Window fitters, joiners and bathroom fitters lay sealant and adhesive from rigid 310 ml cartridges. They need a hand-squeezed caulking gun whose cartridge holder turns to any angle, so that a nozzle cut on the slant can follow a corner, and then stays at that angle with a full cartridge in it.

One hand does the work. Short squeezes must feed paste as well as full ones, and the thumb of the same hand must be able to take the pressure off when the bead ends. Cartridges are changed on ladders, without tools. Spilled sealant must be easy to wipe off and must not build up under the next cartridge. The gun lives in wet vans and on building sites, gets dropped, and hangs from hooks up to 8 mm thick.

| Item | Target or limit |
|---|---|
| Yearly volume | 100,000 |
| Works cost, complete | 7 euros at most |
| Cartridge (given) | 49 mm outside, 46 mm inside its open tail, 215.5 mm long, nozzle thread 14.7 mm |
| Plunger travel to empty it | 190 mm at least |
| Working thrust on the piston | 1,000 N |
| Highest thrust, after which the gun still works | 2,000 N |
| Finger force at 1,000 N thrust | 150 N at most |
| Feed per full squeeze, plunger running free | 9 mm at least |
| Thumb force to release at 1,000 N thrust | 30 N at most |
| Length with the plunger pushed home | 370 mm at most |
| Empty mass | 850 g at most |

# The design

**What the cartridge and the hand ask**

A 46 mm bore gives 1.66 ml for each millimetre of plunger, so 310 ml takes 187 mm of travel. The thrust runs in a closed loop: rod, cartridge, front of the holder, back to the frame, trigger and rod again. Every link in it sees 1,000 N daily and 2,000 N when someone squeezes against a blocked nozzle.

**Feeding in small steps**

A toothed rod with a pawl is the obvious drive. With 4 mm teeth, though, the smallest dose is 6.6 ml, and the teeth must be cut in every rod. I take a smooth rod gripped by a tilting plate instead. It feeds on any squeeze past the first 2 mm or so, and the rod stays plain bar, which suits the cost aim.

The trigger carries a roller 11 mm behind and 15.7 mm above its pivot, an arm of 19.2 mm. In 40.5° the roller moves 12.8 mm forward. Cocking the plate costs 1.7 mm and the brake gives back 0.6 mm, so the rod gains 10.5 mm. An arm of 18.6 mm would gain 10.1 mm when new, but I estimate only 8.7 mm once a 2,000 N squeeze has bedded in the plates' edges, 0.3 mm short of the brief.

The outer finger pulls about 110 mm from the pivot, so 1,000 N of thrust needs 1,000 × 19.2 / 110 = 175 N. An arm of 16.5 mm would bring that to 150 N, but would cut the feed to about 8.7 mm. A longer trigger opens 7 mm wider for every 10 mm added, and from the grip's back to the trigger's front this finger already spans some 104 mm, about all that a hand can manage. I keep the feed here, which leaves the pull too hard.

The drive plate must never slip. Its bore is 7.2 mm on a 7 mm rod, and the roller pushes it 14.3 to 17.8 mm below the axis. If the bore were 9 mm long, the full thickness, it would need a friction coefficient of 9.2 / (2 × 14.3) = 0.32. Oily steel gives perhaps 0.15. So I relieve the bore from both faces and leave a 3 mm land. Cocked, its biting edges lie 3.4 mm apart along the rod, which needs only 0.12. The 9 mm thickness stays for strength: a 3 mm leg would see over 1,000 MPa at 2,000 N. A thick, stepped plate of one outline suits pressing and sintering, then hardening.

**Holding and letting go**

A second plate behind the frame holds the rod between squeezes. It is 3 mm C45 strip, stamped, bent and hardened, because it needs a thumb tab that a sintered plate could not have bent on. Its forked top bears on two shoulders of the frame. A light spring, about 9.5 N as fitted, keeps it tilted 9°, and back pressure tilts it harder. Its hole is opened to 9 mm from behind, leaving a 1.3 mm land that locks from a coefficient of 0.09. A plain 3 mm hole would need 0.14, too close to 0.15. Pushing the tab 7° forward frees the rod.

**The rod**

Fully out, 221 mm of rod stands clear of its front guide. Taken as pinned at both ends, 7 mm steel buckles at about 5,000 N. At 6 mm that falls to 2,700 N, little margin for a rod that may bow in hardening. I use 42CrMo4, bent soft into a hook and then hardened against bite marks. An in-line finger loop, some 60 mm long, would bring the stored length to about 377 mm. The hook adds 14 mm behind the straight.

**A holder that turns and is open to wiping**

A half-barrel is simple, but it is a trough for spilled paste. In the same 1.8 mm sheet it would also weigh about 110 g more than two side straps, taking the gun to 870 g. So the cradle is two drawn cups joined by two pressed straps, open above and below, all S355 strip.

The straps sit 17° below the horizontal. Level, their upper edges would leave a 46 mm gap for a 49 mm cartridge; lowered, they leave about 51 mm. The offset bends them: at 2,000 N each carries about 24 MPa of pull and 50 MPa of bending. Inside, the cradle is 226.9 mm long. A cartridge pressed forward still has 3.8 mm of its tail in the rear cup.

The rear cup turns on a 20 mm spigot of the frame. A hollow M14 screw, which also guides the rod, closes on the spigot and never on the cup. Between its flange and the frame's nose lie a 1 mm nylon washer, the cup's 1.8 mm floor, a 2 mm acetal ring and a 0.4 mm gap taken up by a wave washer. Its 95 N gives 95 × 0.15 × (12 + 14) mm = 0.37 Nm of drag. The unbalance is only about 0.02 Nm, so the angle stays. The screw's 35 mm flange also props the loaded cup against tipping: 95 N × 17.5 mm = 1.7 Nm, against about 1 Nm from the cradle and a full cartridge.

**Frame, trigger and handle**

A folded steel frame would need a nose, guides and a pivot welded on and lined up. At 100,000 a year, one A380 die casting gives the spigot, rear guide, pivot boss, brake shoulders, hanging eye and handle core together. Only the nose and the bores are machined. The trigger is cast too, hollow, with its opening facing backward. Two polypropylene shells make the grip, so the casting inside can stay thin.

Rivets and hollow screw are cold headed, the springs coiled, the push disc pressed and the swivel ring moulded. Grip screws, nut, wave washer and nylon washer are bought. Powder coats the castings and the cradle; zinc protects the other steel, except the wave washer, which stays bright.

**Putting it together**

The cradle is spot welded and coated first. The grip halves close round the frame's core with two screws. The drive plate and roller go into the frame's window, and the trigger's fork slides over them. The two rivets are set. The return spring goes in through the nose, then wave washer, ring, cradle, nylon washer and hollow screw with thread locker. The brake spring and plate hook on behind. The rod enters from the rear through everything, and the push disc and its nut go on in the open cradle.

**Check against the brief**

- Cartridge: met. Cups 51 mm inside, disc 42 mm, nozzle slot 22 mm. There is little to spare: I estimate that a cartridge of 49.5 to 50 mm would go in only if its tail gave by 0.5 mm.
- Travel: met, 215.9 mm.
- Working thrust of 1,000 N: to be tested as a whole gun. Midway along, the straps see under 40 MPa.
- Highest thrust of 2,000 N: to be tested. Midway along, the straps are easy at about 75 MPa. I estimate 570 MPa in the drive plate and 1,000 MPa at the brake plate's fork, with a higher peak beside its hole, so the brake has little reserve. The pivot rivet reaches about 310 MPa in bending, near yield for soft steel. The plates' biting edges will bed in. Before release the rivet needs a stronger steel whose tail can still be rolled, and the stresses in both plates must be set against the strength of their hardened grades. The straps' ends and welds, the cups' floors and the castings are still to be worked out.
- Finger force: missed. 175 N at the outer finger, and 157 N even at the very tip. The drive must get a second, slower setting for stiff paste, with a roller's arm of 13 mm: 1,000 × 13 / 110 = 118 N, which leaves 32 N for the return spring and friction. The brief counts feed with the plunger running free, so the longer arm serves there; how the switch fits into the frame's window is still to be shown.
- Feed: met by a new gun, at 10.5 mm, but not shown for one that has bedded in. Bedding in of the edges takes about 0.8 mm at 1,000 N, which leaves 9.7 mm, and 1.4 mm after a 2,000 N squeeze, which leaves 10.5 - 1.4 = 9.1 mm. Give in the parts under load takes off about 1 mm more. With the plunger running free, 9.1 mm is still too close to 9 mm for an estimate, so the feed must be measured after a 2,000 N squeeze.
- Thumb force: missed. The unloaded rod frees at roughly 9 to 14 N, but I estimate 100 N at 1,000 N thrust. That is the price of a brake that tightens itself. A thumb lever on the frame must press the tab at 4 to 1, for 100 / 4 = 25 N; it costs a part and a pin, and its longer stroke, 4 × 6 = 24 mm for the tab's 6 mm, has to be fitted to the thumb's reach and needs the rod's hook 25 mm further back. A dry rod grips harder than an oily one, so the force must be measured on both.
- Turning and staying put: met by the drag worked out above, to be confirmed on a worn gun.
- Short squeezes: met, after about 2 mm of lost roller travel on a new gun running free. At 1,000 N, with the edges bedded in, I estimate 4 mm.
- Cartridge change without tools: met, though it takes both hands, one on the thumb tab and one on the rod's hook.
- Length: met, 331 mm with the rod home, and 331 + 25 = 356 mm once the hook makes room for the thumb lever.
- Mass: met, about 760 g.
- Hanging: met, a 9.5 mm eye, besides the rod's own hook.
- Wiping: met between the cups, where the cradle is open above and below. The cups themselves can hold some paste and must be wiped out. Left there, it builds up under the next cartridge, so this need stays open until the cups get openings low in their walls.
- Wet and drops: to be tested. The bare wave washer would rust in a wet van, so it must be bought in stainless steel, with the same 95 N.
- Cost: not costed. Parts, coating and assembly, with the second setting and the thumb lever, must be added up against the 7 euros before release. The plain rod, the one-piece frame, the sintered drive plate and the cold-headed pins serve it.

**Too hard to squeeze and to let go**

The model that follows doesn't yet have the changes given above. Finger force, thumb force and the paste caught in the cups all hold up its release, and all the changes together must stay within the 90 g still free.

design.py (build123d, millimetres) builds the pieces and their assembly, and ends with product, the parts list, where each made piece names the folder of its shop programs. Its other words: bodies: what moves as one, the first standing still; joins: how the copies of a body hold; joints: a tree, each at 0 in the pose drawn; holds_by: the pair that keeps a setting, or hand, or load; flexible: thin and springy; stops: copies that meet at the end of a range; followers: pushed along until they touch; springs: their two ends; order: each copy with the way it comes from, and how far; show: about six seconds of the product at work; stands: false if it is held, hung or bolted down; set: formed after fitting; yearly: how many are made in a year; spec: the ratings, loads, sizes and flows of such a product.

FILE: design.py
"""Caulking gun with a turning skeleton cradle and a friction drive, for 310 ml cartridges."""
import math
from functools import cache

from build123d import *


# Side views have x backward from the frame's nose, y up from the rod's axis and z across.
# An outline is a row of (x, y, corner radius); a thickness counts from the middle plane.
AXIS_HEIGHT = 147.5
CAST_DRAFT, MOULD_DRAFT = 2, 1.5

# Rod and push disc
ROD_D, GUIDE_D = 7, 7.3
ROD_BEND_X = 299.5
HOOK_BENDS, HOOK_END, HOOK_CHAMFER = [(75, 8), (22, 78), (65, 8)], 10, 0.5  # degrees and radius
TIP_THREAD, TIP_LENGTH = 5, 6.5  # M5
DISC_D, DISC_HUB, DISC_RIM, DISC_DEEP, DISC_HOLE = 42, 16, 32, 3.5, 5.2  # enters the cartridge's 46 bore

# Cradle
STRAP_SHEET, CUP_SHEET, YOKE_SHEET, DISC_SHEET = 1.8, 1.8, 2.3, 3
CUP_BORE, CUP_DEEP, YOKE_DEEP = 51, 17, 16  # for the standard cartridge, 49 x 215.5
CUP_CORNER = 2.5  # inside radius, restruck in the second draw
CRADLE_LENGTH, CRADLE_TURN = 231, 11  # kept short, so that the seated cartridge's tail stays 3.8 inside the rear cup
NOZZLE_SLOT = 22  # clears the cartridge's 14.7 nozzle thread
YOKE_RELIEF = [(-1, 23, 0), (4.5, 23, 2), (6, 11, 4), (9, 8.5, 2), (9.5, 4.5, 2), (YOKE_DEEP + 0.5, 3.5, 0), (20, 3.5, 0), (20, 30, 0),
               (-1, 30, 0)]  # depth, height; cut well back, so that cartridges to 218 long swing in
STRAP_LENGTH, STRAP_WIDTH, STRAP_WAIST, STRAP_DROOP, JOGGLE = 222, 25, 23.5, 17, 3
STRAP_BORE = 52  # wider than the cups, so that the cartridge drops between the straps' edges
BEAD_LENGTH, BEAD_WIDTH, BEAD_HIGH = 166, 11, 1.5

# Swivel
RING_D, RING_THICK, RING_GAP = 44, 2, 0.4
WAVE_OD, WAVE_ID, WAVE_T, WAVE_HIGH = 28, 20.3, 0.4, 1.1  # 1.8 high when free
SPIGOT_D, SWIVEL_HOLE, THRUST_WASHER = 20, 20.5, 1
SCREW_THREAD, SCREW_PITCH, SCREW_LENGTH = 14, 1.5, 16  # M14 x 1.5
SCREW_HEAD_D, SCREW_HEAD, SCREW_RIM, SOCKET_AF, SOCKET_DEEP, SCREW_MOUTH = 35, 3.5, 2.5, 8, 5, 8.5  # for an 8 mm hexagon key
CUP_X = -RING_THICK - RING_GAP
FLOOR_X = CUP_X - CUP_SHEET
YOKE_X = CUP_X - CRADLE_LENGTH
SPIGOT_X = FLOOR_X - THRUST_WASHER
SCREW_END = SPIGOT_X + SCREW_LENGTH
SCREW_BLANK, TAP_DRILL, THREAD_END = SCREW_THREAD - 0.65 * SCREW_PITCH, SCREW_THREAD - SCREW_PITCH, SCREW_END + 2 * SCREW_PITCH
DISC_X = SPIGOT_X - SCREW_HEAD
ROD_TRAVEL = DISC_X - DISC_DEEP - DISC_SHEET - (YOKE_X + YOKE_SHEET)

# Drive
PIVOT, PIN = (33.5, -33.5), (44.5, -17.8)
SQUEEZE = 40.5  # degrees until the rib in the trigger meets the grip
RIVET_HEAD_D, RIVET_HEAD, RIVET_RIM = 10, 2.2, 0.5
RIVET_D, RIVET_HOLE, PIVOT_HOLE, RIVET_GRIP = 6, 6.1, 6.2, 21.5
RIVET_BORE, RIVET_BORE_DEEP, RIVET_POINT, RIVET_ROLL_D, RIVET_ROLL = 4.4, 0.8, 0.8, 8, 1
ROLLER_D, ROLLER_LENGTH = 8, 13.8
PLATE_X, PLATE_THICK = 41.5, 9
PLATE_BORE, PLATE_LAND, PLATE_RELIEF = 7.2, 3, 8.8  # a short land in the middle bites the rod; the relief stays clear of it under load
PLATE_HALF = [(7, 12.5, 4), (13, 6.5, 7), (13, -4.5, 2), (5.5, -7, 2.5), (6, -20.5, 1.5)]  # seen along the rod
PLATE_OUTLINE = PLATE_HALF + [(-x, y, r) for x, y, r in reversed(PLATE_HALF)]
LEG_STEP, LEG_STEP_Y = PLATE_X - PIN[0] + ROLLER_D / 2, -12  # room for the roller
RETURN_SPRING_D, RETURN_WIRE, RETURN_TURNS, RETURN_FREE = 11.5, 1, 5, 29
RETURN_FITTED = PLATE_X - PLATE_THICK - SCREW_END

# Brake
BRAKE_X, BRAKE_THICK = 72.3, 3
BRAKE_HOLE, BRAKE_LAND, BRAKE_RELIEF, DRILL_POINT = 7.3, 1.3, 9, 118  # drilled wider from behind, so that a short land bites the rod
BRAKE_TOP, BRAKE_KNEE, TAB_LENGTH, TAB_SLOPE, BRAKE_RADIUS = 16.5, 22, 18, 32, 6
BRAKE_WIDTH, FORK_SLOT, FORK_ROOT, FORK_CORNER = 28, 8, 10.8, 1.5
RELIEF_DEEP = BRAKE_THICK - BRAKE_LAND - (BRAKE_RELIEF - BRAKE_HOLE) / 2 / math.tan(math.radians(DRILL_POINT / 2))
PEG_AT, PEG_D, PEG_HIGH = 8.5, 7.5, 1.5
STUD_D, STUD_HIGH = 7.5, 5
STUD_FOOT_D, STUD_FOOT = 9.3, 1.5  # once coated, it grips the spring's end coil
BRAKE_SPRING_D, BRAKE_WIRE, BRAKE_TURNS, BRAKE_FREE, BRAKE_FITTED = 11, 0.8, 3, 19.5, 12
RELEASE = 7  # degrees until the tab's peg meets the stud
PLATE_TILT, BRAKE_TILT = (math.degrees(math.acos(ROD_D / math.hypot(bore, land)) - math.atan2(land, bore))
                          for bore, land in [(PLATE_BORE, PLATE_LAND), (BRAKE_HOLE, BRAKE_LAND)])  # cocked on the rod
BRAKE = Pos(BRAKE_X, 0) * Rot(0, 0, BRAKE_TILT) * Pos((BRAKE_THICK - BRAKE_LAND) / 2, 0)
TAB = BRAKE * Pos(0, -BRAKE_KNEE) * Rot(0, 0, TAB_SLOPE - BRAKE_TILT)
SEAT = TAB * Pos(-BRAKE_THICK / 2 - BRAKE_FITTED, -PEG_AT)
BEAK_Y, BRAKE_PLAY = 9.5, 0.6  # the prongs' play in their groove is what the rod gives back after each pull
HEEL, CATCH = ((BRAKE * Pos(BRAKE_THICK / 2, y)).position for y in (13.3, 15.5))  # the prongs bear between these
GROOVE_X = (BRAKE * Pos(-BRAKE_THICK / 2, BRAKE_TOP)).position.X - BRAKE_PLAY
NOTCH_Y = FORK_ROOT + 1  # the crest clears the fork's root

# Frame
WEB, CREST, CORE, LUG, SILL, RAIL, RIB = 2, 3.5, 3.2, 3.8, 3.6, 4.6, 8.5  # thicknesses
NOSE_D, NOSE_RIM, NOSE_CONE, NOSE_BOSS_D, GUIDE_BOSS_D = 45.5, 3, 6, 22, 16
PIVOT_CORE_D, PIVOT_BOSS_D, PIVOT_BOSS = 5, 13, 6.4
WINDOW_FRONT, WINDOW_BACK, FRAME_BACK, GRIP_TOP = 18.4, PIN[0] + ROLLER_D / 2, 66.5, -34  # the front clears the cocked drive plate's foot
EYE, EYE_D, EYE_BOSS_D, EYE_BOSS = (59, 26), 9.5, 13.5, 4.5
WEB_OUTLINE = [(2, 15.5, 0), (2, -19, 0), (19, -29, 0), (64, -29, 0), (64, 15.5, 0)]
WINDOW = [(WINDOW_FRONT, 13.6, 1), (WINDOW_FRONT, -23, 2.5), (WINDOW_BACK, -23, 1), (WINDOW_BACK, 5.5, 0.8), (PLATE_X, 5.5, 0.8), (PLATE_X, 13.6, 0.8)]
STOP_LUG = [(40.5, 15, 0), (40.5, 5, 0), (49, 5, 0), (49, 15, 0)]
PIN_STOP = [(47, -6, 0), (47, -25, 0), (51, -25, 0), (51, -6, 0)]
NOSE_LUG = [(0.2, 3.3, 0), (0.2, -3.3, 0), (8, -3.3, 2), (8, 3.3, 2)]
RIB_OUTLINE = [(2, 18.3, 0), (2, 14, 0), (62, 14, 2), (62, -25, 2), (56, -30.5, 1.5), (56, GRIP_TOP + 0.4, 0), (FRAME_BACK, GRIP_TOP + 0.4, 0), (FRAME_BACK, 18.3, 6)]
RAIL_OUTLINE = [(2, -15.5, 0), (2, -22.4, 0), (17.5, -31.3, 6), (44, -31.3, 2), (44, -23.4, 2), (17, -23.4, 4)]
SILL_OUTLINE = [(40, -23.8, 0), (40, -31, 0), (63, -31, 0), (63, -23.8, 0)]
CREST_OUTLINE = [(2, 22.6, 0), (2, 16, 0), (63.5, 16, 0), (63.5, BEAK_Y + 0.2, 0), (GROOVE_X - 0.5, BEAK_Y + 0.2, 0), (GROOVE_X, NOTCH_Y, 1.2),
                 (HEEL.X + 0.6, NOTCH_Y, 1), (HEEL.X + 2.5, BEAK_Y + 0.2, 0), (79, BEAK_Y + 0.2, 0), (76, 17, 0), (60, 37.3, 8.5), (37, 22.6, 45)]
CREST_FIELD = [(35, 18, 0), (56, 18, 0), (56, 31, 0), (35, 19.5, 40), (20, 19.5, 0), (20, 18, 0)]
BEAK, BEAK_OUTLINE = 8.5, [(HEEL.X, HEEL.Y, 0), (HEEL.X + 1.4, BEAK_Y, 0), (82.5, BEAK_Y, 1.6), (CATCH.X, 22, 1), (CATCH.X, CATCH.Y, 0)]  # width
BRAKE_STOP, BRAKE_STOP_OUTLINE = 5.5, [(63, 13, 0), (GROOVE_X, 13, 1), (GROOVE_X, 17.5, 1), (63, 17.5, 0)]
SEAT_PAD, SEAT_OUTLINE = 6.3, [(0, 9, 0), (-2.5, 9, 0), (-2.5, -8.5, 0), (0, -8.5, 0)]  # width
CORE_OUTLINE = [(22, -29, 0), (33, -42, 5), (47, -59, 25), (60.5, -144.3, 3), (72, -144.3, 2), (82.5, -139, 2),
                (73.5, -104, 200), (65.8, -68, 30), (65.8, -48, 3), (72.8, -42.3, 1), (64, -29, 0)]
CORE_POCKETS = [[(50.8, -53, 1.5), (59, -114, 1.5), (71.5, -114, 1.5), (62, -70, 30), (62, -47, 3), (66.5, -41, 1.5), (62, -28, 1), (54.5, -28, 1), (54.5, -49, 3)],
                [(63.5, -129, 1.5), (65, -136, 1.5), (77.5, -136, 1.5), (76, -129, 1.5)]]

# Trigger: (x, y, width of the rounded edge)
TRIGGER_THICK, FORK_INSIDE, SLIDE_ANGLE, SLIDE_DRAFT = RIVET_GRIP / 2, 7, -20, 1.5
TRIGGER_OUTLINE = [
    (44.5, -10, 2.5), (38, -12.3, 2.5), (31, -20.3, 3), (24, -26.5, 3), (16.5, -30, 3.5), (8, -31.5, 3.5), (0, -32, 3), (-3.5, -36.5, 2.5),
    (-1, -42.5, 2.5), (2, -49, 3), (0, -55, 3.5), (-5, -65, 4), (-11, -79, 4.5), (-17, -96.5, 4.5), (-21, -112, 4), (-26.5, -125, 3), (-30.5, -132, 2),
    (-32, -136, 1.8), (-29.5, -139, 1.8), (-25.5, -137.5, 1.8), (-21.5, -133, 2), (-15.5, -125, 2), (-6, -111, 2), (0.5, -96.5, 2), (5.5, -81.5, 2),
    (12, -69, 2), (21.5, -58, 2), (33.5, -47.5, 2), (42.5, -38, 2), (49, -28.5, 2), (52.7, -20, 2.5), (51, -13, 2.5)]
TRIGGER_HOLLOW = [(12, -25, 0), (13, -34.5, 1.5), (0, -35.5, 1.5), (6.5, -48.5, 8), (-7, -77, 120),
                  (-16.5, -107.5, 1.5), (-7, -111.5, 0.5), (-9.7, -115.8, 0.5), (-18.2, -113.2, 1.5),  # the rib that lands flat on the grip
                  (-22.5, -127, 1.5), (110, -185, 0), (150, -29, 0), (22, 5, 0)]
EDGE_SHAPE = [(0, 0), (0.4, 0.1), (0.7, 0.27), (0.9, 0.55), (0.98, 0.82), (1, 1)]  # share of the thickness, share of the edge's width
GATE_FLAT = 0.4  # the gate is trimmed off a small flat on the tip
LABEL_AT, LABEL_SIZE, LABEL_ANGLE, LABEL_DEEP = (-1.8, -84.5), (27, 4.5), 67, 0.3

# Grip
GRIP_THICK, GRIP_LAND, PANEL, PATCH, GRIP_WALL, GRIP_PLAY = 11.3, 6.3, 5.8, 7.1, 2.8, 0.35  # thicknesses
CRUSH_RIBS, CRUSH_RIB = (-56, -80, -104, -128), 1.5  # they touch the bare core, so that its coat is their squeeze
TONGUE, TONGUE_HIGH, TONGUE_RUN, REBATE, REBATE_DEEP = 0.9, 1.5, (-134, -53), 1, 1.7  # along the seam under the palm
BACK_RADIUS, BACK_SWEEP = 11, 780
BACK_OUTLINE = [(20, -20, 0), (20, -165, 0), (94, -165, 0), (77, -107, BACK_SWEEP), (69.2, -66, 20), (69.2, -51, 8), (100, -20, 0)]
SPINE_OUTLINE = [(43.5, GRIP_TOP, 2), (30.5, -49.7, 1.8), (55.5, -49.7, 14), (71.2, -147.7, 3), (86, -144.5, 4), (95, -125, 2), (95, -78, 2), (67.5, GRIP_TOP, 2)]
ROOM_OUTLINE = [(50, -36.8, 2), (51, -47.5, 2), (58.3, -51, 8), (72.8, -143.3, 2), (84, -141, 2), (95, -117, 2), (95, -83.3, 2), (66, -36.8, 2)]
PANEL_OUTLINE = [(33, -48.3, 0), (44.5, -59, 30), (56, -137, 2.5), (65, -138, 9), (71.5, -145, 0), (76, -140, 0), (62, -60, 0), (58, -45, 0), (38, -45, 0)]
PATCH_OUTLINE = [(55.5, -117.5, 5), (58, -135.7, 1.5), (65.5, -136.5, 9), (72, -143, 0), (68, -115.5, 5)]
FACET_FOOT, FACET_WIDTH, FACET_RAKE = (45.5, -45), 9.5, 6
GROOVES, GROOVE_FIRST, GROOVE_PITCH, GROOVE_R, GROOVE_DEEP, GROOVE_ARC = 16, 1.5, 4.65, 1.3, 0.8, 62
KNURL_FIELD = [(42, -52, 0), (47, -61, 0), (54.8, -114, 0), (64, -114, 0), (55.3, -60, 0), (50, -54, 0)]
KNURL_PITCH, KNURL_HIGH, KNURL_RAKE = (2.2, 3.4), 0.2, 9
GRIP_SCREWS = [(48.8, -42.6), (62.3, -122.4)]
HEAD_SEAT, HEAD_RECESS, SCREW_CLEAR, SCREW_PILOT, PILOT_FLOOR, GRIP_BOSS_D = 4.7, 6.6, 3.2, 2.3, 5.4, 6  # ST2.9 tapping screws

ON_FLOOR = (Align.CENTER, Align.CENTER, Align.MIN)


def outline(corners):
    with BuildSketch() as sketch:
        with BuildLine():
            FilletPolyline([c[:2] for c in corners], radius=[c[2] for c in corners], close=True)
        make_face()
    face = sketch.face()
    return face if face.normal_at().Z > 0 else -face


def pad(face, high, edge=0, lean=CAST_DRAFT):
    """A drafted block on the middle plane, its top edge rounded."""
    with BuildPart() as block:
        extrude(face, high, dir=(0, 0, 1))
        draft(block.faces().sort_by(Axis.Z)[1:-1], Plane.XY, lean)
        if edge:
            fillet(block.faces().sort_by(Axis.Z)[-1].edges(), edge)
    return block.part


def pocket(face, floor, edge=0, lean=CAST_DRAFT + 1):
    """The steel that sinks a drafted pocket down to floor, where it has the size of face."""
    with BuildPart() as steel:
        extrude(face, NOSE_BOSS_D / 2 + 1, dir=(0, 0, 1))
        draft(steel.faces().sort_by(Axis.Z)[1:-1], Plane.XY, -lean)
        if edge:
            fillet(steel.faces().sort_by(Axis.Z)[0].edges(), edge)
    return Pos(0, 0, floor) * steel.part


def taper_pin(d, high, lean=CAST_DRAFT):
    """A cone that is d across at z = 0 and widens by lean."""
    with BuildPart() as pin:
        Cone(d / 2, d / 2 + high * math.tan(math.radians(lean)), high, align=ON_FLOOR)
    return pin.part


def turned(corners):
    """A solid of revolution about z from (radius, z, corner radius)."""
    with BuildPart() as solid:
        revolve(Plane.XZ * outline(corners), Axis.Z)
    return solid.part


@cache
def frame_casting():
    along_rod = Rot(0, 90, 0)
    with BuildPart() as frame:
        add(pad(outline(WEB_OUTLINE), WEB))
        add(pad(outline(CREST_OUTLINE), CREST, 1))  # carries the hanging eye and the beak
        add(pocket(outline(CREST_FIELD), WEB), mode=Mode.SUBTRACT)
        add(pad(outline(CORE_OUTLINE), CORE, 0.8))  # the handle inside the grip
        for corners in CORE_POCKETS:
            add(pocket(outline(corners), WEB - 0.5, 0.8), mode=Mode.SUBTRACT)
        add(pad(outline(RIB_OUTLINE), RIB, 0.8))  # top rail and rear post
        add(pad(outline(RAIL_OUTLINE), RAIL, 1))  # strut from the nose to the pivot
        add(pad(outline(BEAK_OUTLINE), BEAK, 0.6, 1))  # the brake plate's prongs bear on its shoulders
        add(pad(outline(BRAKE_STOP_OUTLINE), BRAKE_STOP, 0.6))  # trips the brake when the rod drags it forward
        add(pad(outline(STOP_LUG), LUG, 0.6))  # squares the drive plate at rest
        add(pad(outline(PIN_STOP), LUG, 0.8))  # the open trigger's stop
        add(pad(outline(SILL_OUTLINE), SILL, 0.6))
        add(SEAT * pad(outline(SEAT_OUTLINE), SEAT_PAD, 0.6))
        add(pad(outline(NOSE_LUG), NOSE_D / 2 + 0.3, 0.6))
        add(Pos(EYE) * pad(Face(Wire.make_circle(EYE_BOSS_D / 2)), EYE_BOSS, 0.6))
        add(Pos(PIVOT) * pad(Face(Wire.make_circle(PIVOT_BOSS_D / 2)), PIVOT_BOSS, 0.6))
        for place, d in [(EYE, EYE_D), (PIVOT, PIVOT_CORE_D), *[(p, GRIP_BOSS_D + 2 * GRIP_PLAY) for p in GRIP_SCREWS]]:
            add(Pos(place) * taper_pin(d, RIB, 3), mode=Mode.SUBTRACT)
        mirror(about=Plane.XY)
        # nose with the cradle's spigot, rear guide and the brake spring's stud
        add(along_rod * turned([(0, SPIGOT_X, 0), (SPIGOT_D / 2, SPIGOT_X, 0), (SPIGOT_D / 2, 0, 0), (NOSE_D / 2, 0, 0), (NOSE_D / 2, NOSE_RIM, 0.8),
                                (NOSE_BOSS_D / 2, NOSE_CONE, 1), (NOSE_BOSS_D / 2, WINDOW_FRONT + 1, 0), (0, WINDOW_FRONT + 1, 0)]))
        add(Pos(WINDOW_BACK - 1, 0) * along_rod * taper_pin(GUIDE_BOSS_D, FRAME_BACK - WINDOW_BACK - 2, 0.5))
        add(SEAT * along_rod * turned([(0, -1, 0), (STUD_FOOT_D / 2, -1, 0), (STUD_FOOT_D / 2, STUD_FOOT, 0), (STUD_D / 2, STUD_FOOT + 0.6, 0),
                                       (STUD_D / 2, STUD_HIGH - 0.2, 0.8), (0, STUD_HIGH, 0)]))
        window = pocket(outline(WINDOW), 0, lean=CAST_DRAFT)
        add(window + window.mirror(Plane.XY), mode=Mode.SUBTRACT)
        webs = frame.faces().filter_by(Plane.XY).filter_by(lambda face: abs(abs(face.center().Z) - WEB) < 0.01 and face.area > 20)
        fillet(webs.filter_by(lambda face: face.center().X > WINDOW_FRONT).edges(), 0.6)
    return frame.part


def make_frame():
    with BuildPart() as frame:
        add(frame_casting())
        for d, end in [(SCREW_THREAD, THREAD_END), (TAP_DRILL, WINDOW_FRONT + 1), (GUIDE_D, FRAME_BACK + 1)]:  # thread, room for the return spring, rear guide
            with BuildSketch(Plane.YZ.offset(SPIGOT_X)):
                Circle(d / 2)
            extrude(amount=end - SPIGOT_X, mode=Mode.SUBTRACT)
        with Locations(PIVOT):
            Hole(PIVOT_HOLE / 2)
    return frame.part


@cache
def trigger_blade():
    """The trigger's outside, lofted from the parting line to its flat sides."""
    points = [Vector(x, y) for x, y, _ in TRIGGER_OUTLINE]
    rim = Edge.make_spline(points, periodic=True)
    runs = [0]
    for a, b in zip(points, points[1:] + points[:1]):
        runs.append(runs[-1] + (b - a).length)
    inward = [rim.tangent_at(p).rotate(Axis.Z, 90) * row[2] for p, row in zip(points, TRIGGER_OUTLINE)]
    levels = [[p + way * share + Vector(0, 0, high * TRIGGER_THICK) for p, way in zip(points, inward)] for high, share in EDGE_SHAPE]
    with BuildPart() as blade:
        loft([Face(Wire([Edge.make_spline(level, periodic=True, parameters=runs)])) for level in levels])
        up = Vector(0, 1).rotate(Axis.Z, SLIDE_ANGLE)
        split(bisect_by=Plane(min(rim.positions([k / 2000 for k in range(2000)]), key=up.dot) + up * GATE_FLAT, z_dir=up))
        mirror(about=Plane.XY)
        add(Pos(LABEL_AT) * Rot(0, 0, LABEL_ANGLE) * pocket(Face.make_rect(*LABEL_SIZE), TRIGGER_THICK - LABEL_DEEP, lean=10), mode=Mode.SUBTRACT)
    return blade.part


@cache
def trigger_hollow():
    """The fork's slot and the blade's hollow, which widen backward."""
    with BuildPart() as hollow:
        extrude(outline(TRIGGER_HOLLOW), 2 * TRIGGER_THICK)
        cheek = Pos(*PIVOT, FORK_INSIDE) * Rot(0, 0, SLIDE_ANGLE) * Rot(0, -SLIDE_DRAFT, 0)
        split(bisect_by=Plane(cheek), keep=Keep.BOTTOM)
        fillet(hollow.faces().sort_by(Axis.Z)[-1].edges(), 1.2)
        mirror(about=Plane.XY)
    return hollow.part


def make_trigger():
    with BuildPart() as trigger:
        add(trigger_blade())
        add(trigger_hollow(), mode=Mode.SUBTRACT)
        with Locations(PIVOT, PIN):
            Hole(RIVET_HOLE / 2)
    return trigger.part

def grip_spine(wall):
    """The round back of the grip with its sloping facet; with a wall, the room inside it."""
    back = Face(outline(BACK_OUTLINE).outer_wire().offset_2d(-wall, Kind.INTERSECTION)) if wall else outline(BACK_OUTLINE)
    slope = (GRIP_THICK - GRIP_LAND) / FACET_WIDTH
    with BuildPart() as spine:
        add(pad(back, GRIP_THICK + 0.2 - wall, BACK_RADIUS - wall, MOULD_DRAFT))
        add(pad(outline(ROOM_OUTLINE if wall else SPINE_OUTLINE), GRIP_THICK - wall, 1.2, MOULD_DRAFT), mode=Mode.INTERSECT)
        with BuildSketch(Plane(Pos(*FACET_FOOT, GRIP_LAND - wall) * Rot(0, 0, FACET_RAKE) * Rot(90, 0, 0))):
            Polygon((-20, 0), (0, 0), (20, 20 * slope), (-20, 20 * slope), align=None)
        extrude(amount=20, both=True, mode=Mode.SUBTRACT)
    return spine.part

@cache
def grip_room():
    """The inside of a grip half: its hollow back, and room for the frame's core, spring seat and pivot boss, less the crush ribs."""
    with BuildPart() as room:
        add(grip_spine(GRIP_WALL))
        add(Pos(GRIP_SCREWS[0]) * taper_pin(HEAD_RECESS + 3, GRIP_THICK, MOULD_DRAFT), mode=Mode.SUBTRACT)
        for face, deep in [(outline(CORE_OUTLINE), CORE), (SEAT * outline(SEAT_OUTLINE), SEAT_PAD), (Pos(PIVOT) * Face(Wire.make_circle(PIVOT_BOSS_D / 2)), GRIP_THICK)]:
            add(pad(Face(face.outer_wire().offset_2d(GRIP_PLAY, Kind.INTERSECTION)), deep))
        with BuildPart(mode=Mode.SUBTRACT):
            with Locations([(FRAME_BACK, y) for y in CRUSH_RIBS]):
                Box(FRAME_BACK, CRUSH_RIB, CORE, align=ON_FLOOR)
            add(pad(outline(CORE_OUTLINE), CORE), mode=Mode.SUBTRACT)
    return room.part


def seam_strip(wide, high, room=0):
    """A strip along the inner edge of the grip's back wall: the far half's tongue or, with room inward and at its ends, the near half's rebate."""
    back, (foot, top) = outline(BACK_OUTLINE).outer_wire(), TONGUE_RUN
    with BuildPart() as strip:
        with BuildSketch():
            add(Face(back.offset_2d(wide - GRIP_WALL, Kind.INTERSECTION)))
            add(Face(back.offset_2d(-room - GRIP_WALL, Kind.INTERSECTION)), mode=Mode.SUBTRACT)
            with Locations((FRAME_BACK, (foot + top) / 2)):
                Rectangle(FRAME_BACK, top - foot + room, mode=Mode.INTERSECT)
        extrude(amount=high, dir=(0, 0, 1))
    return strip.part


@cache
def grip_shell():
    """What both halves share: the ribbed back, the thin panel that nests in the trigger, and the room inside."""
    centre = BACK_RADIUS + 0.4
    reach = centre + GROOVE_R - GROOVE_DEEP
    with BuildPart() as groove:
        with BuildSketch():
            with Locations((reach, 0)):
                Circle(GROOVE_R)
        revolve(axis=Axis.Y, revolution_arc=GROOVE_ARC + 10)
        with BuildSketch():
            with Locations((reach, 0)):
                Circle(GROOVE_R)
            split(bisect_by=Plane.YZ.offset(reach))
        revolve(axis=Axis((reach, 0, 0), (0, -1, 0)), revolution_arc=180)
    back = outline(BACK_OUTLINE).edges().filter_by(GeomType.CIRCLE).sort_by(SortBy.LENGTH)[-1]
    rake = Vector(1, 0).get_angle(back.arc_center - Vector(back.vertices().sort_by(Axis.Y)[-1]))
    rakes = [rake + math.degrees((GROOVE_FIRST + k * GROOVE_PITCH) / BACK_SWEEP) for k in range(GROOVES)]
    with BuildPart() as shell:
        add(grip_spine(0))
        add([Pos(back.arc_center) * Rot(0, 0, a) * Pos(-BACK_SWEEP - centre, 0) * Rot(0, -GROOVE_ARC, 0) * groove.part for a in rakes], mode=Mode.SUBTRACT)
        add(pad(outline(PANEL_OUTLINE), PANEL, 1.2, MOULD_DRAFT))
        add(pad(outline(PATCH_OUTLINE), PATCH, 0.5, MOULD_DRAFT))
        add(grip_room(), mode=Mode.SUBTRACT)
    return shell.part


def knurl():
    """The low diamonds on the grip's panel."""
    w, h = (0.47 * size for size in KNURL_PITCH)
    with BuildPart() as diamond:
        with BuildSketch():
            Polygon((w, 0), (0, h), (-w, 0), (0, -h), align=None)
        extrude(amount=KNURL_HIGH, taper=73)
    field, grid = outline(KNURL_FIELD), Pos(KNURL_FIELD[0][:2]) * Rot(0, 0, KNURL_RAKE)
    places = [grid * Pos((i + j % 2 / 2) * KNURL_PITCH[0], -j / 2 * KNURL_PITCH[1]) for i in range(7) for j in range(40)]
    return [Pos(0, 0, PANEL) * place * diamond.part for place in places if field.is_inside(place.position)]


def make_near_grip():
    with BuildPart() as grip:
        add(grip_shell())
        for place in GRIP_SCREWS:
            add(Pos(*place, HEAD_SEAT) * taper_pin(HEAD_RECESS, GRIP_THICK, MOULD_DRAFT), mode=Mode.SUBTRACT)
            add(Pos(place) * taper_pin(SCREW_CLEAR, GRIP_THICK, MOULD_DRAFT), mode=Mode.SUBTRACT)
        add(seam_strip(REBATE, REBATE_DEEP, room=1), mode=Mode.SUBTRACT)
        add(knurl())
    return grip.part


def make_far_grip():
    with BuildPart() as grip:
        add(grip_shell())
        for place in GRIP_SCREWS:  # the bosses pass through the core
            add(Pos(*place, -CORE) * taper_pin(GRIP_BOSS_D - 0.1, 2 * CORE + 0.5, 0.6))
            add(Pos(*place, -CORE) * taper_pin(SCREW_PILOT + 0.1, CORE + PILOT_FLOOR, -0.6), mode=Mode.SUBTRACT)
        add(knurl())
        mirror(about=Plane.XY, mode=Mode.REPLACE)
        add(seam_strip(TONGUE, TONGUE_HIGH))
    return grip.part


def cup_form(sheet, skin, deep):
    """The draw punch of a cup, grown by skin."""
    r = CUP_BORE / 2 + skin
    return turned([(0, sheet - skin, 0), (r, sheet - skin, CUP_CORNER + skin), (r, deep, 0), (0, deep, 0)])


def make_rear_cup():
    with BuildPart() as cup:
        add(cup_form(CUP_SHEET, CUP_SHEET, CUP_DEEP))
        add(cup_form(CUP_SHEET, 0, CUP_DEEP), mode=Mode.SUBTRACT)
        Hole(SWIVEL_HOLE / 2)
    return cup.part


def make_yoke():
    with BuildPart() as yoke:
        add(cup_form(YOKE_SHEET, YOKE_SHEET, YOKE_DEEP))
        add(cup_form(YOKE_SHEET, 0, YOKE_DEEP), mode=Mode.SUBTRACT)
        with BuildSketch():
            with Locations((0, CUP_BORE / 2)):
                SlotCenterToCenter(CUP_BORE, NOZZLE_SLOT, rotation=90)
        extrude(amount=YOKE_DEEP, mode=Mode.SUBTRACT)
        extrude(Plane.ZY * outline(YOKE_RELIEF), CUP_BORE, both=True, mode=Mode.SUBTRACT)
    return yoke.part


def strap_form(skin, length=STRAP_LENGTH):
    """The punch of a strap, grown by skin: its joggled ends lap over the cups, and a bead stiffens it."""
    r, ends = STRAP_BORE / 2 + skin, []
    for sheet, deep, way in [(YOKE_SHEET, YOKE_DEEP, -1), (CUP_SHEET, CUP_DEEP, 1)]:
        lap = CUP_BORE / 2 + sheet + skin
        step = CRADLE_LENGTH / 2 - deep - 0.5 - skin * math.tan(math.atan2(lap - r, JOGGLE) / 2)
        end = [(r, step - JOGGLE, 4.5 - skin), (lap, step, 2 + skin), (lap, length / 2, 0), (0, length / 2, 0)]
        ends += [(x, way * z, corner) for x, z, corner in end[::way]]
    flare = 2 * (4 + skin * math.tan(math.radians(22.5)))
    with BuildPart() as bead:
        with BuildSketch(Plane.XY.offset(r + BEAD_HIGH - 4)):
            SlotOverall(BEAD_LENGTH + flare, BEAD_WIDTH + flare)
        extrude(amount=4, taper=45)
        fillet(bead.faces().sort_by(Axis.Z)[-1].edges(), 2 + skin)
    with BuildPart() as form:
        add(Rot(0, 90, 0) * turned(ends))
        add(bead.part)
    return form.part


def make_strap():
    """Narrower along the bead than at its ends."""
    quarter = [(BEAD_LENGTH / 2 - 7, STRAP_WAIST / 2, 60), (BEAD_LENGTH / 2 + 7, STRAP_WIDTH / 2, 60), (STRAP_LENGTH / 2, STRAP_WIDTH / 2, 0)]
    half = quarter + [(x, -y, r) for x, y, r in reversed(quarter)]
    with BuildPart() as strap:
        add(strap_form(STRAP_SHEET))
        add(strap_form(0), mode=Mode.SUBTRACT)
        extrude(outline(half + [(-x, -y, r) for x, y, r in half]), STRAP_BORE, dir=(0, 0, 1), mode=Mode.INTERSECT)
    return strap.part


def make_swivel_ring():
    with BuildPart() as ring:
        Cylinder(RING_D / 2, RING_THICK, align=ON_FLOOR)
        Cylinder(WAVE_OD / 2 + 0.5, WAVE_HIGH - RING_GAP, align=ON_FLOOR, mode=Mode.SUBTRACT)  # room for the wave washer
        Hole(SWIVEL_HOLE / 2)
    return ring.part


def make_wave_washer():
    """Bought: it presses the ring on the cup, and the drag keeps the cradle where it is set."""
    wave = (WAVE_HIGH - WAVE_T) / 2
    turns = [math.radians(a) for a in range(0, 360, 10)]
    rims = [Edge.make_spline([(d / 2 * math.cos(a), d / 2 * math.sin(a), wave + wave * math.cos(3 * a)) for a in turns], periodic=True) for d in (WAVE_ID, WAVE_OD)]
    with BuildPart() as washer:
        extrude(Face.make_surface_from_curves(*rims), amount=WAVE_T, dir=(0, 0, 1))
    return washer.part


def make_thrust_washer():
    """Bought: the cup's floor turns on it under the cartridge's thrust."""
    with BuildPart() as washer:
        Cylinder(SCREW_HEAD_D / 2, THRUST_WASHER, align=ON_FLOOR)
        Hole(SWIVEL_HOLE / 2)
    return washer.part


def make_hollow_screw():
    """A flange screw that holds the cradle on the nose and guides the rod. Its head seats on the spigot at z = 0."""
    with BuildPart() as screw:
        add(turned([(0, -SCREW_LENGTH, 0), (SCREW_THREAD / 2, -SCREW_LENGTH, 0), (SCREW_THREAD / 2, -SCREW_PITCH, 0), (SCREW_BLANK / 2, -SCREW_PITCH, 0),
                    (SCREW_BLANK / 2, 0, 0.4), (SCREW_HEAD_D / 2, 0, 0.2), (SCREW_HEAD_D / 2, SCREW_RIM, 0.2), (SPIGOT_D / 2, SCREW_HEAD, 0), (0, SCREW_HEAD, 0)]))
        with BuildSketch(Plane.XY.offset(SCREW_HEAD)):
            RegularPolygon(SOCKET_AF / 2, 6, major_radius=False)
        extrude(amount=-SOCKET_DEEP, mode=Mode.SUBTRACT)
        with Locations(-Plane.XY.offset(-SCREW_LENGTH)):
            CounterSinkHole(GUIDE_D / 2, SCREW_MOUTH / 2, counter_sink_angle=90)
    return screw.part


def make_rod():
    with BuildPart() as rod:
        with BuildLine():
            leg = Line((DISC_X, 0), (ROD_BEND_X, 0))
            for angle, radius in HOOK_BENDS:
                leg = JernArc(leg @ 1, leg % 1, radius, -angle)
            Line(leg @ 1, leg @ 1 + (leg % 1) * HOOK_END)
        with BuildSketch(Plane.YZ.offset(DISC_X)):
            Circle(ROD_D / 2)
        sweep()
        chamfer(rod.faces().filter_by(GeomType.PLANE).sort_by(Axis.X)[-1].edges(), HOOK_CHAMFER)
        with BuildSketch(Plane.YZ.offset(DISC_X)):
            Circle(TIP_THREAD / 2)
        extrude(amount=-TIP_LENGTH)
    return rod.part


def disc_form(skin, d=DISC_D):
    """The dishing punch, grown by skin."""
    shift = skin * math.tan(math.atan2(DISC_DEEP, (DISC_RIM - DISC_HUB) / 2) / 2)
    low, high, top = DISC_SHEET - skin, DISC_SHEET + DISC_DEEP - skin, DISC_DEEP + 5
    return turned([(0, low, 0), (DISC_HUB / 2 + shift, low, 4 + skin), (DISC_RIM / 2 + shift, high, 7 - skin), (d / 2, high, 0), (d / 2, top, 0), (0, top, 0)])


def make_push_disc():
    with BuildPart() as disc:
        add(disc_form(DISC_SHEET))
        add(disc_form(0), mode=Mode.SUBTRACT)
        Hole(DISC_HOLE / 2)
    return disc.part


def make_lock_nut():
    """Bought: thin nut ISO 4035 M5, which clamps the disc on the rod's shoulder and lies inside its dish."""
    with BuildPart() as nut:
        with BuildSketch():
            RegularPolygon(4, 6, major_radius=False)
        extrude(amount=2.5)
        Hole(TIP_THREAD / 2)
    return nut.part


def make_drive_plate():
    """Its back is z = 0. The bore is relieved from both faces, so that the full thickness bears the bite."""
    deep = (PLATE_THICK - PLATE_LAND) / 2
    foot = PLATE_HALF[-1][1] - 1
    back = [(0, 0, 0), (PLATE_RELIEF / 2, 0, 0), (PLATE_RELIEF / 2, deep, 0.4), (PLATE_BORE / 2, deep, 0)]
    with BuildPart() as plate:
        extrude(outline(PLATE_OUTLINE), PLATE_THICK, dir=(0, 0, 1))
        add(turned(back + [(x, PLATE_THICK - z, r) for x, z, r in reversed(back)]), mode=Mode.SUBTRACT)
        step = outline([(LEG_STEP_Y + 1.5, 0, 0), (LEG_STEP_Y, LEG_STEP, 1.5), (foot, LEG_STEP, 0), (foot, 0, 0)])
        extrude(Plane.YZ * step, PLATE_THICK, both=True, mode=Mode.SUBTRACT)
    return plate.part


def make_drive_roller():
    """It turns on the soft upper rivet, pushes the drive plate and keeps the fork from closing when the rivets are set."""
    with BuildPart() as roller:
        Cylinder(ROLLER_D / 2, ROLLER_LENGTH)
        fillet(roller.edges().filter_by(GeomType.CIRCLE), 0.2)
        Hole(PIVOT_HOLE / 2)
    return roller.part


def make_brake_plate():
    """The stem hangs down y from the rod's hole; the thumb tab is bent back toward x."""
    knee = BRAKE.inverse() * TAB
    with BuildPart() as plate:
        with BuildSketch():
            with BuildLine():
                FilletPolyline((0, BRAKE_TOP), knee.position, (knee * Pos(0, -TAB_LENGTH)).position, radius=BRAKE_RADIUS + BRAKE_THICK / 2)
            trace(line_width=BRAKE_THICK)
        extrude(amount=BRAKE_WIDTH / 2, both=True)
        with Locations(Plane.YZ.offset(BRAKE_THICK / 2)):
            Hole(BRAKE_RELIEF / 2, RELIEF_DEEP)
        with Locations(Plane.YZ.offset(BRAKE_THICK / 2 - RELIEF_DEEP)):
            CounterSinkHole(BRAKE_HOLE / 2, BRAKE_RELIEF / 2, counter_sink_angle=DRILL_POINT)
        with BuildSketch(Plane.ZY):
            with Locations((0, FORK_ROOT)):
                RectangleRounded(FORK_SLOT, BRAKE_TOP, FORK_CORNER, align=(Align.CENTER, Align.MIN))
        extrude(amount=BRAKE_THICK, both=True, mode=Mode.SUBTRACT)
        with BuildSketch(Plane(knee * Pos(0, BRAKE_WIDTH / 2 - TAB_LENGTH) * Rot(0, -90, 0))):
            Rectangle(2 * BRAKE_WIDTH, BRAKE_WIDTH, align=(Align.CENTER, Align.MAX))
            Circle(BRAKE_WIDTH / 2, mode=Mode.SUBTRACT)
        extrude(amount=BRAKE_THICK, both=True, mode=Mode.SUBTRACT)
        for side, mode in ((1, Mode.ADD), (-1, Mode.SUBTRACT)):  # a half-sheared peg for the spring
            with BuildSketch(Plane(knee * Pos(-side * BRAKE_THICK / 2, -PEG_AT) * Rot(0, -90, 0))):
                Circle(PEG_D / 2)
            extrude(amount=PEG_HIGH, mode=mode)
    return plate.part


def make_rivet():
    """The head bears on z = 0; the hollow tail is rolled over the far cheek."""
    grip = RIVET_GRIP
    with BuildPart() as rivet:
        with BuildSketch(Plane.XZ):
            with BuildLine():
                TangentArc((0, RIVET_HEAD), (RIVET_HEAD_D / 2, RIVET_RIM), tangent=(1, 0))
                Polyline((RIVET_HEAD_D / 2, RIVET_RIM), (RIVET_HEAD_D / 2, 0), (RIVET_D / 2, 0), (RIVET_D / 2, -grip), (RIVET_ROLL_D / 2, -grip))
                ThreePointArc((RIVET_ROLL_D / 2, -grip), ((RIVET_ROLL_D + RIVET_BORE) / 4, -grip - RIVET_ROLL), (RIVET_BORE / 2, -grip))
                Polyline((RIVET_BORE / 2, -grip), (RIVET_BORE / 2, RIVET_BORE_DEEP - grip), (0, RIVET_BORE_DEEP + RIVET_POINT - grip), (0, RIVET_HEAD))
            make_face()
        revolve(axis=Axis.Z)
    return rivet.part


def make_grip_screw():
    """Bought: pan-head tapping screw ST2.9 x 9.5."""
    with BuildPart() as screw:
        add(turned([(0, -9.5, 0), (0.3, -9.5, 0), (1.45, -7.2, 0), (1.45, 0, 0), (2.75, 0, 0), (2.75, 2.4, 1.2), (0, 2.4, 0)]))
        with BuildSketch(Plane.XY.offset(2.4)):
            Rectangle(3, 0.7)
            Rectangle(0.7, 3)
        extrude(amount=-1.4, mode=Mode.SUBTRACT)
    return screw.part


def coil(d, wire, length):
    with BuildPart() as spring:
        Cylinder(d / 2, length, align=ON_FLOOR)
        Hole(d / 2 - wire)
    return spring.part


def make_return_spring():
    return coil(RETURN_SPRING_D, RETURN_WIRE, RETURN_FITTED)


def make_brake_spring():
    return coil(BRAKE_SPRING_D, BRAKE_WIRE, BRAKE_FITTED)


SIDE = Pos(0, 0, AXIS_HEIGHT) * Rot(90, 0, 0)
CRADLE = SIDE * Rot(CRADLE_TURN, 0, 0)
FORWARD, BACKWARD = Rot(0, -90, 0), Rot(0, 90, 0)

if __name__ == "__main__":
    strap, rivet, grip_screw = make_strap(), make_rivet(), make_grip_screw()
    assembly = Compound(children=[
        SIDE * make_frame(),  # Frame-1
        SIDE * make_near_grip(),  # Near grip-1
        SIDE * make_far_grip(),  # Far grip-1
        *[SIDE * Pos(*place, HEAD_SEAT) * grip_screw for place in GRIP_SCREWS],  # Grip screw
        SIDE * make_trigger(),  # Trigger-1
        *[SIDE * Pos(*place, TRIGGER_THICK) * rivet for place in (PIVOT, PIN)],  # Rivet
        SIDE * Pos(PIN) * make_drive_roller(),  # Drive roller-1
        SIDE * Pos(PLATE_X, 0) * FORWARD * make_drive_plate(),  # Drive plate-1
        SIDE * Pos(SCREW_END, 0) * BACKWARD * make_return_spring(),  # Return spring-1
        SIDE * BRAKE * make_brake_plate(),  # Brake plate-1
        SIDE * SEAT * BACKWARD * make_brake_spring(),  # Brake spring-1
        SIDE * make_rod(),  # Rod-1
        SIDE * Pos(DISC_X, 0) * FORWARD * make_push_disc(),  # Push disc-1
        SIDE * Pos(DISC_X - DISC_SHEET, 0) * FORWARD * make_lock_nut(),  # Lock nut-1
        SIDE * FORWARD * make_wave_washer(),  # Wave washer-1
        SIDE * Pos(-RING_GAP, 0) * FORWARD * make_swivel_ring(),  # Swivel ring-1
        SIDE * Pos(FLOOR_X, 0) * FORWARD * make_thrust_washer(),  # Thrust washer-1
        SIDE * Pos(SPIGOT_X, 0) * FORWARD * make_hollow_screw(),  # Hollow screw-1
        CRADLE * Pos(CUP_X, 0) * FORWARD * make_rear_cup(),  # Rear cup-1
        CRADLE * Pos(YOKE_X, 0) * BACKWARD * make_yoke(),  # Yoke-1
        *[CRADLE * Pos((CUP_X + YOKE_X) / 2, 0) * Rot(angle, 0, 0) * strap for angle in (STRAP_DROOP, 180 - STRAP_DROOP)],  # Strap
    ])


def at(x, y):
    """A point of the side view in the product."""
    return [x, 0, AXIS_HEIGHT + y]


def seat_point(along):
    return list((SIDE * SEAT * Pos(along, 0)).position)

PIN_END = Vector(PIVOT) + (Vector(PIN) - Vector(PIVOT)).rotate(Axis.Z, SQUEEZE)
STROKE = PIN[0] - PIN_END.X
ADVANCE = STROKE - (PLATE_HALF[0][1] - PIN_END.Y) * math.tan(math.radians(PLATE_TILT)) - BRAKE_PLAY  # what the rod keeps of each stroke
THRUST, LEVERAGE = 2000, 7.7  # the highest thrust in newtons; the ratio at the open trigger's tip
YELLOW, BLACK, GREEN = "#f7cf08 paint", "#0c0c0c paint", "#3aa546 plastic"
PRESSED = "structural steel S355"  # S355MC cold-forming strip

product = {
    "name": "Caulking gun",
    "yearly": 100000,

    "pieces": {
        "Frame": {"folder": "frame", "material": "aluminium A380", "finish": YELLOW,
                  "threads": [{"male": False, "d": SCREW_THREAD, "pitch": SCREW_PITCH, "from": [SPIGOT_X, 0, 0], "to": [THREAD_END, 0, 0]}]},
        "Trigger": {"folder": "trigger", "material": "aluminium A380", "finish": YELLOW},
        "Near grip": {"folder": "near_grip", "material": "PP", "finish": GREEN},
        "Far grip": {"folder": "far_grip", "material": "PP", "finish": GREEN},
        "Rivet": {"folder": "rivet", "material": "cold-heading steel C10C", "finish": "zinc steel", "set": True},
        "Drive roller": {"folder": "drive_roller", "material": "steel C45", "finish": "zinc steel"},
        "Drive plate": {"folder": "drive_plate", "material": "sintered steel", "finish": "zinc steel"},
        "Return spring": {"folder": "return_spring", "material": "spring steel", "finish": "zinc steel"},
        "Brake plate": {"folder": "brake_plate", "material": "steel C45", "finish": "zinc steel"},
        "Brake spring": {"folder": "brake_spring", "material": "spring steel", "finish": "zinc steel"},
        "Rod": {"folder": "rod", "material": "alloy steel 42CrMo4", "finish": "zinc steel"},
        "Push disc": {"folder": "push_disc", "material": PRESSED, "finish": "zinc steel"},
        "Swivel ring": {"folder": "swivel_ring", "material": "acetal (POM)", "finish": "#b5281c plastic"},
        "Hollow screw": {"folder": "hollow_screw", "material": "cold-heading steel C10C", "finish": "zinc steel",
                         "threads": [{"male": True, "d": SCREW_THREAD, "pitch": SCREW_PITCH, "from": [0, 0, -SCREW_PITCH], "to": [0, 0, -SCREW_LENGTH]}]},
        "Rear cup": {"folder": "rear_cup", "material": PRESSED, "finish": BLACK},
        "Yoke": {"folder": "yoke", "material": PRESSED, "finish": BLACK},
        "Strap": {"folder": "strap", "material": PRESSED, "finish": BLACK},
        "Grip screw": {"bought": "TAPPING 2.9x9.5"},
        "Lock nut": {"bought": "ISO4035 M5"},
        "Wave washer": {"bought": "wave spring washer 20 x 28 x 0.4, for 20 mm shaft, 95 N", "material": "spring steel", "finish": "bright steel", "grams": 0.9, "flexible": True},
        "Thrust washer": {"bought": "plastic washer M20, 20.5 x 35 x 1, thin, nylon", "material": "PA6", "finish": "white plastic", "grams": 0.7},
    },
    "bodies": {
        "frame": ["Frame-1"],
        "trigger": ["Trigger-1", "Rivet-1", "Rivet-2", "Drive roller-1"],
        "drive plate": ["Drive plate-1"],
        "rod": ["Rod-1", "Push disc-1", "Lock nut-1"],
        "brake": ["Brake plate-1"],
        "cradle": ["Rear cup-1", "Yoke-1", "Strap-1", "Strap-2"],
    },
    "joins": [
        *[[strap_name, cup_name, "weld"] for strap_name in ("Strap-1", "Strap-2") for cup_name in ("Rear cup-1", "Yoke-1")],  # two spot welds in each lap
        ["Rivet-1", "Trigger-1", "stake"], ["Rivet-2", "Trigger-1", "stake"],
        ["Hollow screw-1", "Frame-1", "glue"],  # thread locker, since the cradle turns under the screw's head
        ["Lock nut-1", "Rod-1", "glue"],  # thread locker
    ],
    "joints": [
        {"name": "trigger", "type": "hinge", "on": "frame", "moves": "trigger", "at": at(*PIVOT), "axis": [0, -1, 0], "range": [0, SQUEEZE]},
        # the plate also cocks by PLATE_TILT before it bites the rod
        {"name": "feed", "type": "slide", "on": "frame", "moves": "drive plate", "at": at(PLATE_X, 0), "axis": [-1, 0, 0], "range": [0, STROKE]},
        # the rod runs in the frame's guides: the plate carries it only forward, and the brake holds it only against going back
        {"name": "rod", "type": "turn-slide", "on": "drive plate", "moves": "rod", "at": at(PLATE_X, 0), "axis": [-1, 0, 0], "range": [0, ROD_TRAVEL], "holds_by": ["Brake plate-1", "Rod-1"]},
        # the brake plate has no pin: it rocks on the beak's shoulders and floats by BRAKE_PLAY in their groove
        {"name": "release", "type": "hinge", "on": "frame", "moves": "brake", "at": at(CATCH.X, CATCH.Y), "axis": [0, 1, 0], "range": [0, RELEASE]},
        # the wave washer presses ring, cup and screw head together; the loose ring may turn with the cup
        {"name": "swivel", "type": "hinge", "on": "frame", "moves": "cradle", "at": at(CUP_X, 0), "axis": [1, 0, 0], "holds_by": ["Swivel ring-1", "Rear cup-1"]},
    ],
    "followers": [{"joint": "feed", "between": ["Drive plate-1", "Drive roller-1"], "toward": -1}],
    "stops": [
        {"joint": "trigger", "at": 0, "between": ["Drive roller-1", "Frame-1"]},
        {"joint": "trigger", "at": SQUEEZE, "between": ["Trigger-1", "Near grip-1"]},
        {"joint": "feed", "at": 0, "between": ["Drive plate-1", "Frame-1"]},
        {"joint": "rod.slide", "at": 0, "between": ["Push disc-1", "Hollow screw-1"]},
        {"joint": "rod.slide", "at": ROD_TRAVEL, "between": ["Push disc-1", "Yoke-1"]},
        {"joint": "release", "at": 0, "between": ["Brake plate-1", "Rod-1"]},
        {"joint": "release", "at": RELEASE, "between": ["Brake plate-1", "Frame-1"]},
    ],
    "springs": [
        {"copy": "Return spring-1", "from": ["frame", at(SCREW_END, 0)], "to": ["drive plate", at(SCREW_END + RETURN_FITTED, 0)]},
        {"copy": "Brake spring-1", "from": ["frame", seat_point(0)], "to": ["brake", seat_point(BRAKE_FITTED)]},
    ],
    "order": [
        {"put": ["Frame-1"]},
        {"put": ["Far grip-1"], "from": [0, 1, 0], "travel": 30},
        {"put": ["Near grip-1"], "from": [0, -1, 0], "travel": 30},
        {"put": ["Grip screw-1", "Grip screw-2"], "from": [0, -1, 0], "travel": 25},
        {"put": ["Drive plate-1"], "from": [0, -1, 0], "travel": 40},
        {"put": ["Drive roller-1"], "from": [0, -1, 0], "travel": 40},
        {"put": ["Trigger-1"], "from": [-1, 0, -1], "travel": 60},
        {"put": ["Rivet-1", "Rivet-2"], "from": [0, -1, 0], "travel": 40},
        {"put": ["Return spring-1"], "from": [-1, 0, 0], "travel": 45},
        {"group": "cradle", "steps": [
            {"put": ["Rear cup-1", "Yoke-1"]},
            {"put": ["Strap-1"], "from": [0, -1, -0.5], "travel": 30},
            {"put": ["Strap-2"], "from": [0, 1, -0.2], "travel": 30}]},
        {"put": ["Wave washer-1"], "from": [-1, 0, 0], "travel": 20},
        {"put": ["Swivel ring-1"], "from": [-1, 0, 0], "travel": 20},
        {"put": ["@cradle"], "from": [-1, 0, 0], "travel": 20},
        {"put": ["Thrust washer-1"], "path": [[-40, 0, 0], [0, -8, 60]]},
        {"put": ["Hollow screw-1"], "path": [[-50, 0, 0], [0, -8, 60]]},
        {"put": ["Brake spring-1"], "from": [0.85, 0, 0.53], "travel": 12},
        {"put": ["Brake plate-1"], "path": [[1.5, 0, -8.5], [30, 0, 0]]},
        {"put": ["Rod-1"], "from": [1, 0, 0], "travel": 110},
        {"put": ["Push disc-1"], "path": [[-40, 0, 0], [0, -8, 60]]},
        {"put": ["Lock nut-1"], "path": [[-40, 0, 0], [0, -8, 60]]},
    ],
    "show": [
        {"move": {"release": RELEASE / 2}, "seconds": 0.3},
        {"move": {"rod.slide": 110}, "seconds": 0.9},
        {"move": {"release": 0, "swivel": 90}, "seconds": 0.6},
        *[step for pull in (1, 2, 3) for step in ({"move": {"trigger": SQUEEZE}, "seconds": 0.6}, {"move": {"trigger": 0, "rod.slide": 110 + pull * ADVANCE}, "seconds": 0.4})],
        {"move": {"release": RELEASE / 2}, "seconds": 0.3},
        {"move": {"rod.slide": 0, "swivel": 0}, "seconds": 0.9},
        {"move": {"release": 0}, "seconds": 0.3},
    ],
    "stands": False,
    "spec": {
        "size": [547, None, 182],
        "grams": 760,
        "work": [{"drive": "trigger", "by": "hand", "out": "feed", "travel": 12, "newtons": 1000}],
        "loads": [{"on": "Yoke-1", "newtons": THRUST, "way": [-1, 0, 0]},
                  {"on": "Push disc-1", "newtons": THRUST, "way": [1, 0, 0]},
                  {"joint": "trigger", "newtons": THRUST / LEVERAGE}],
    },
}
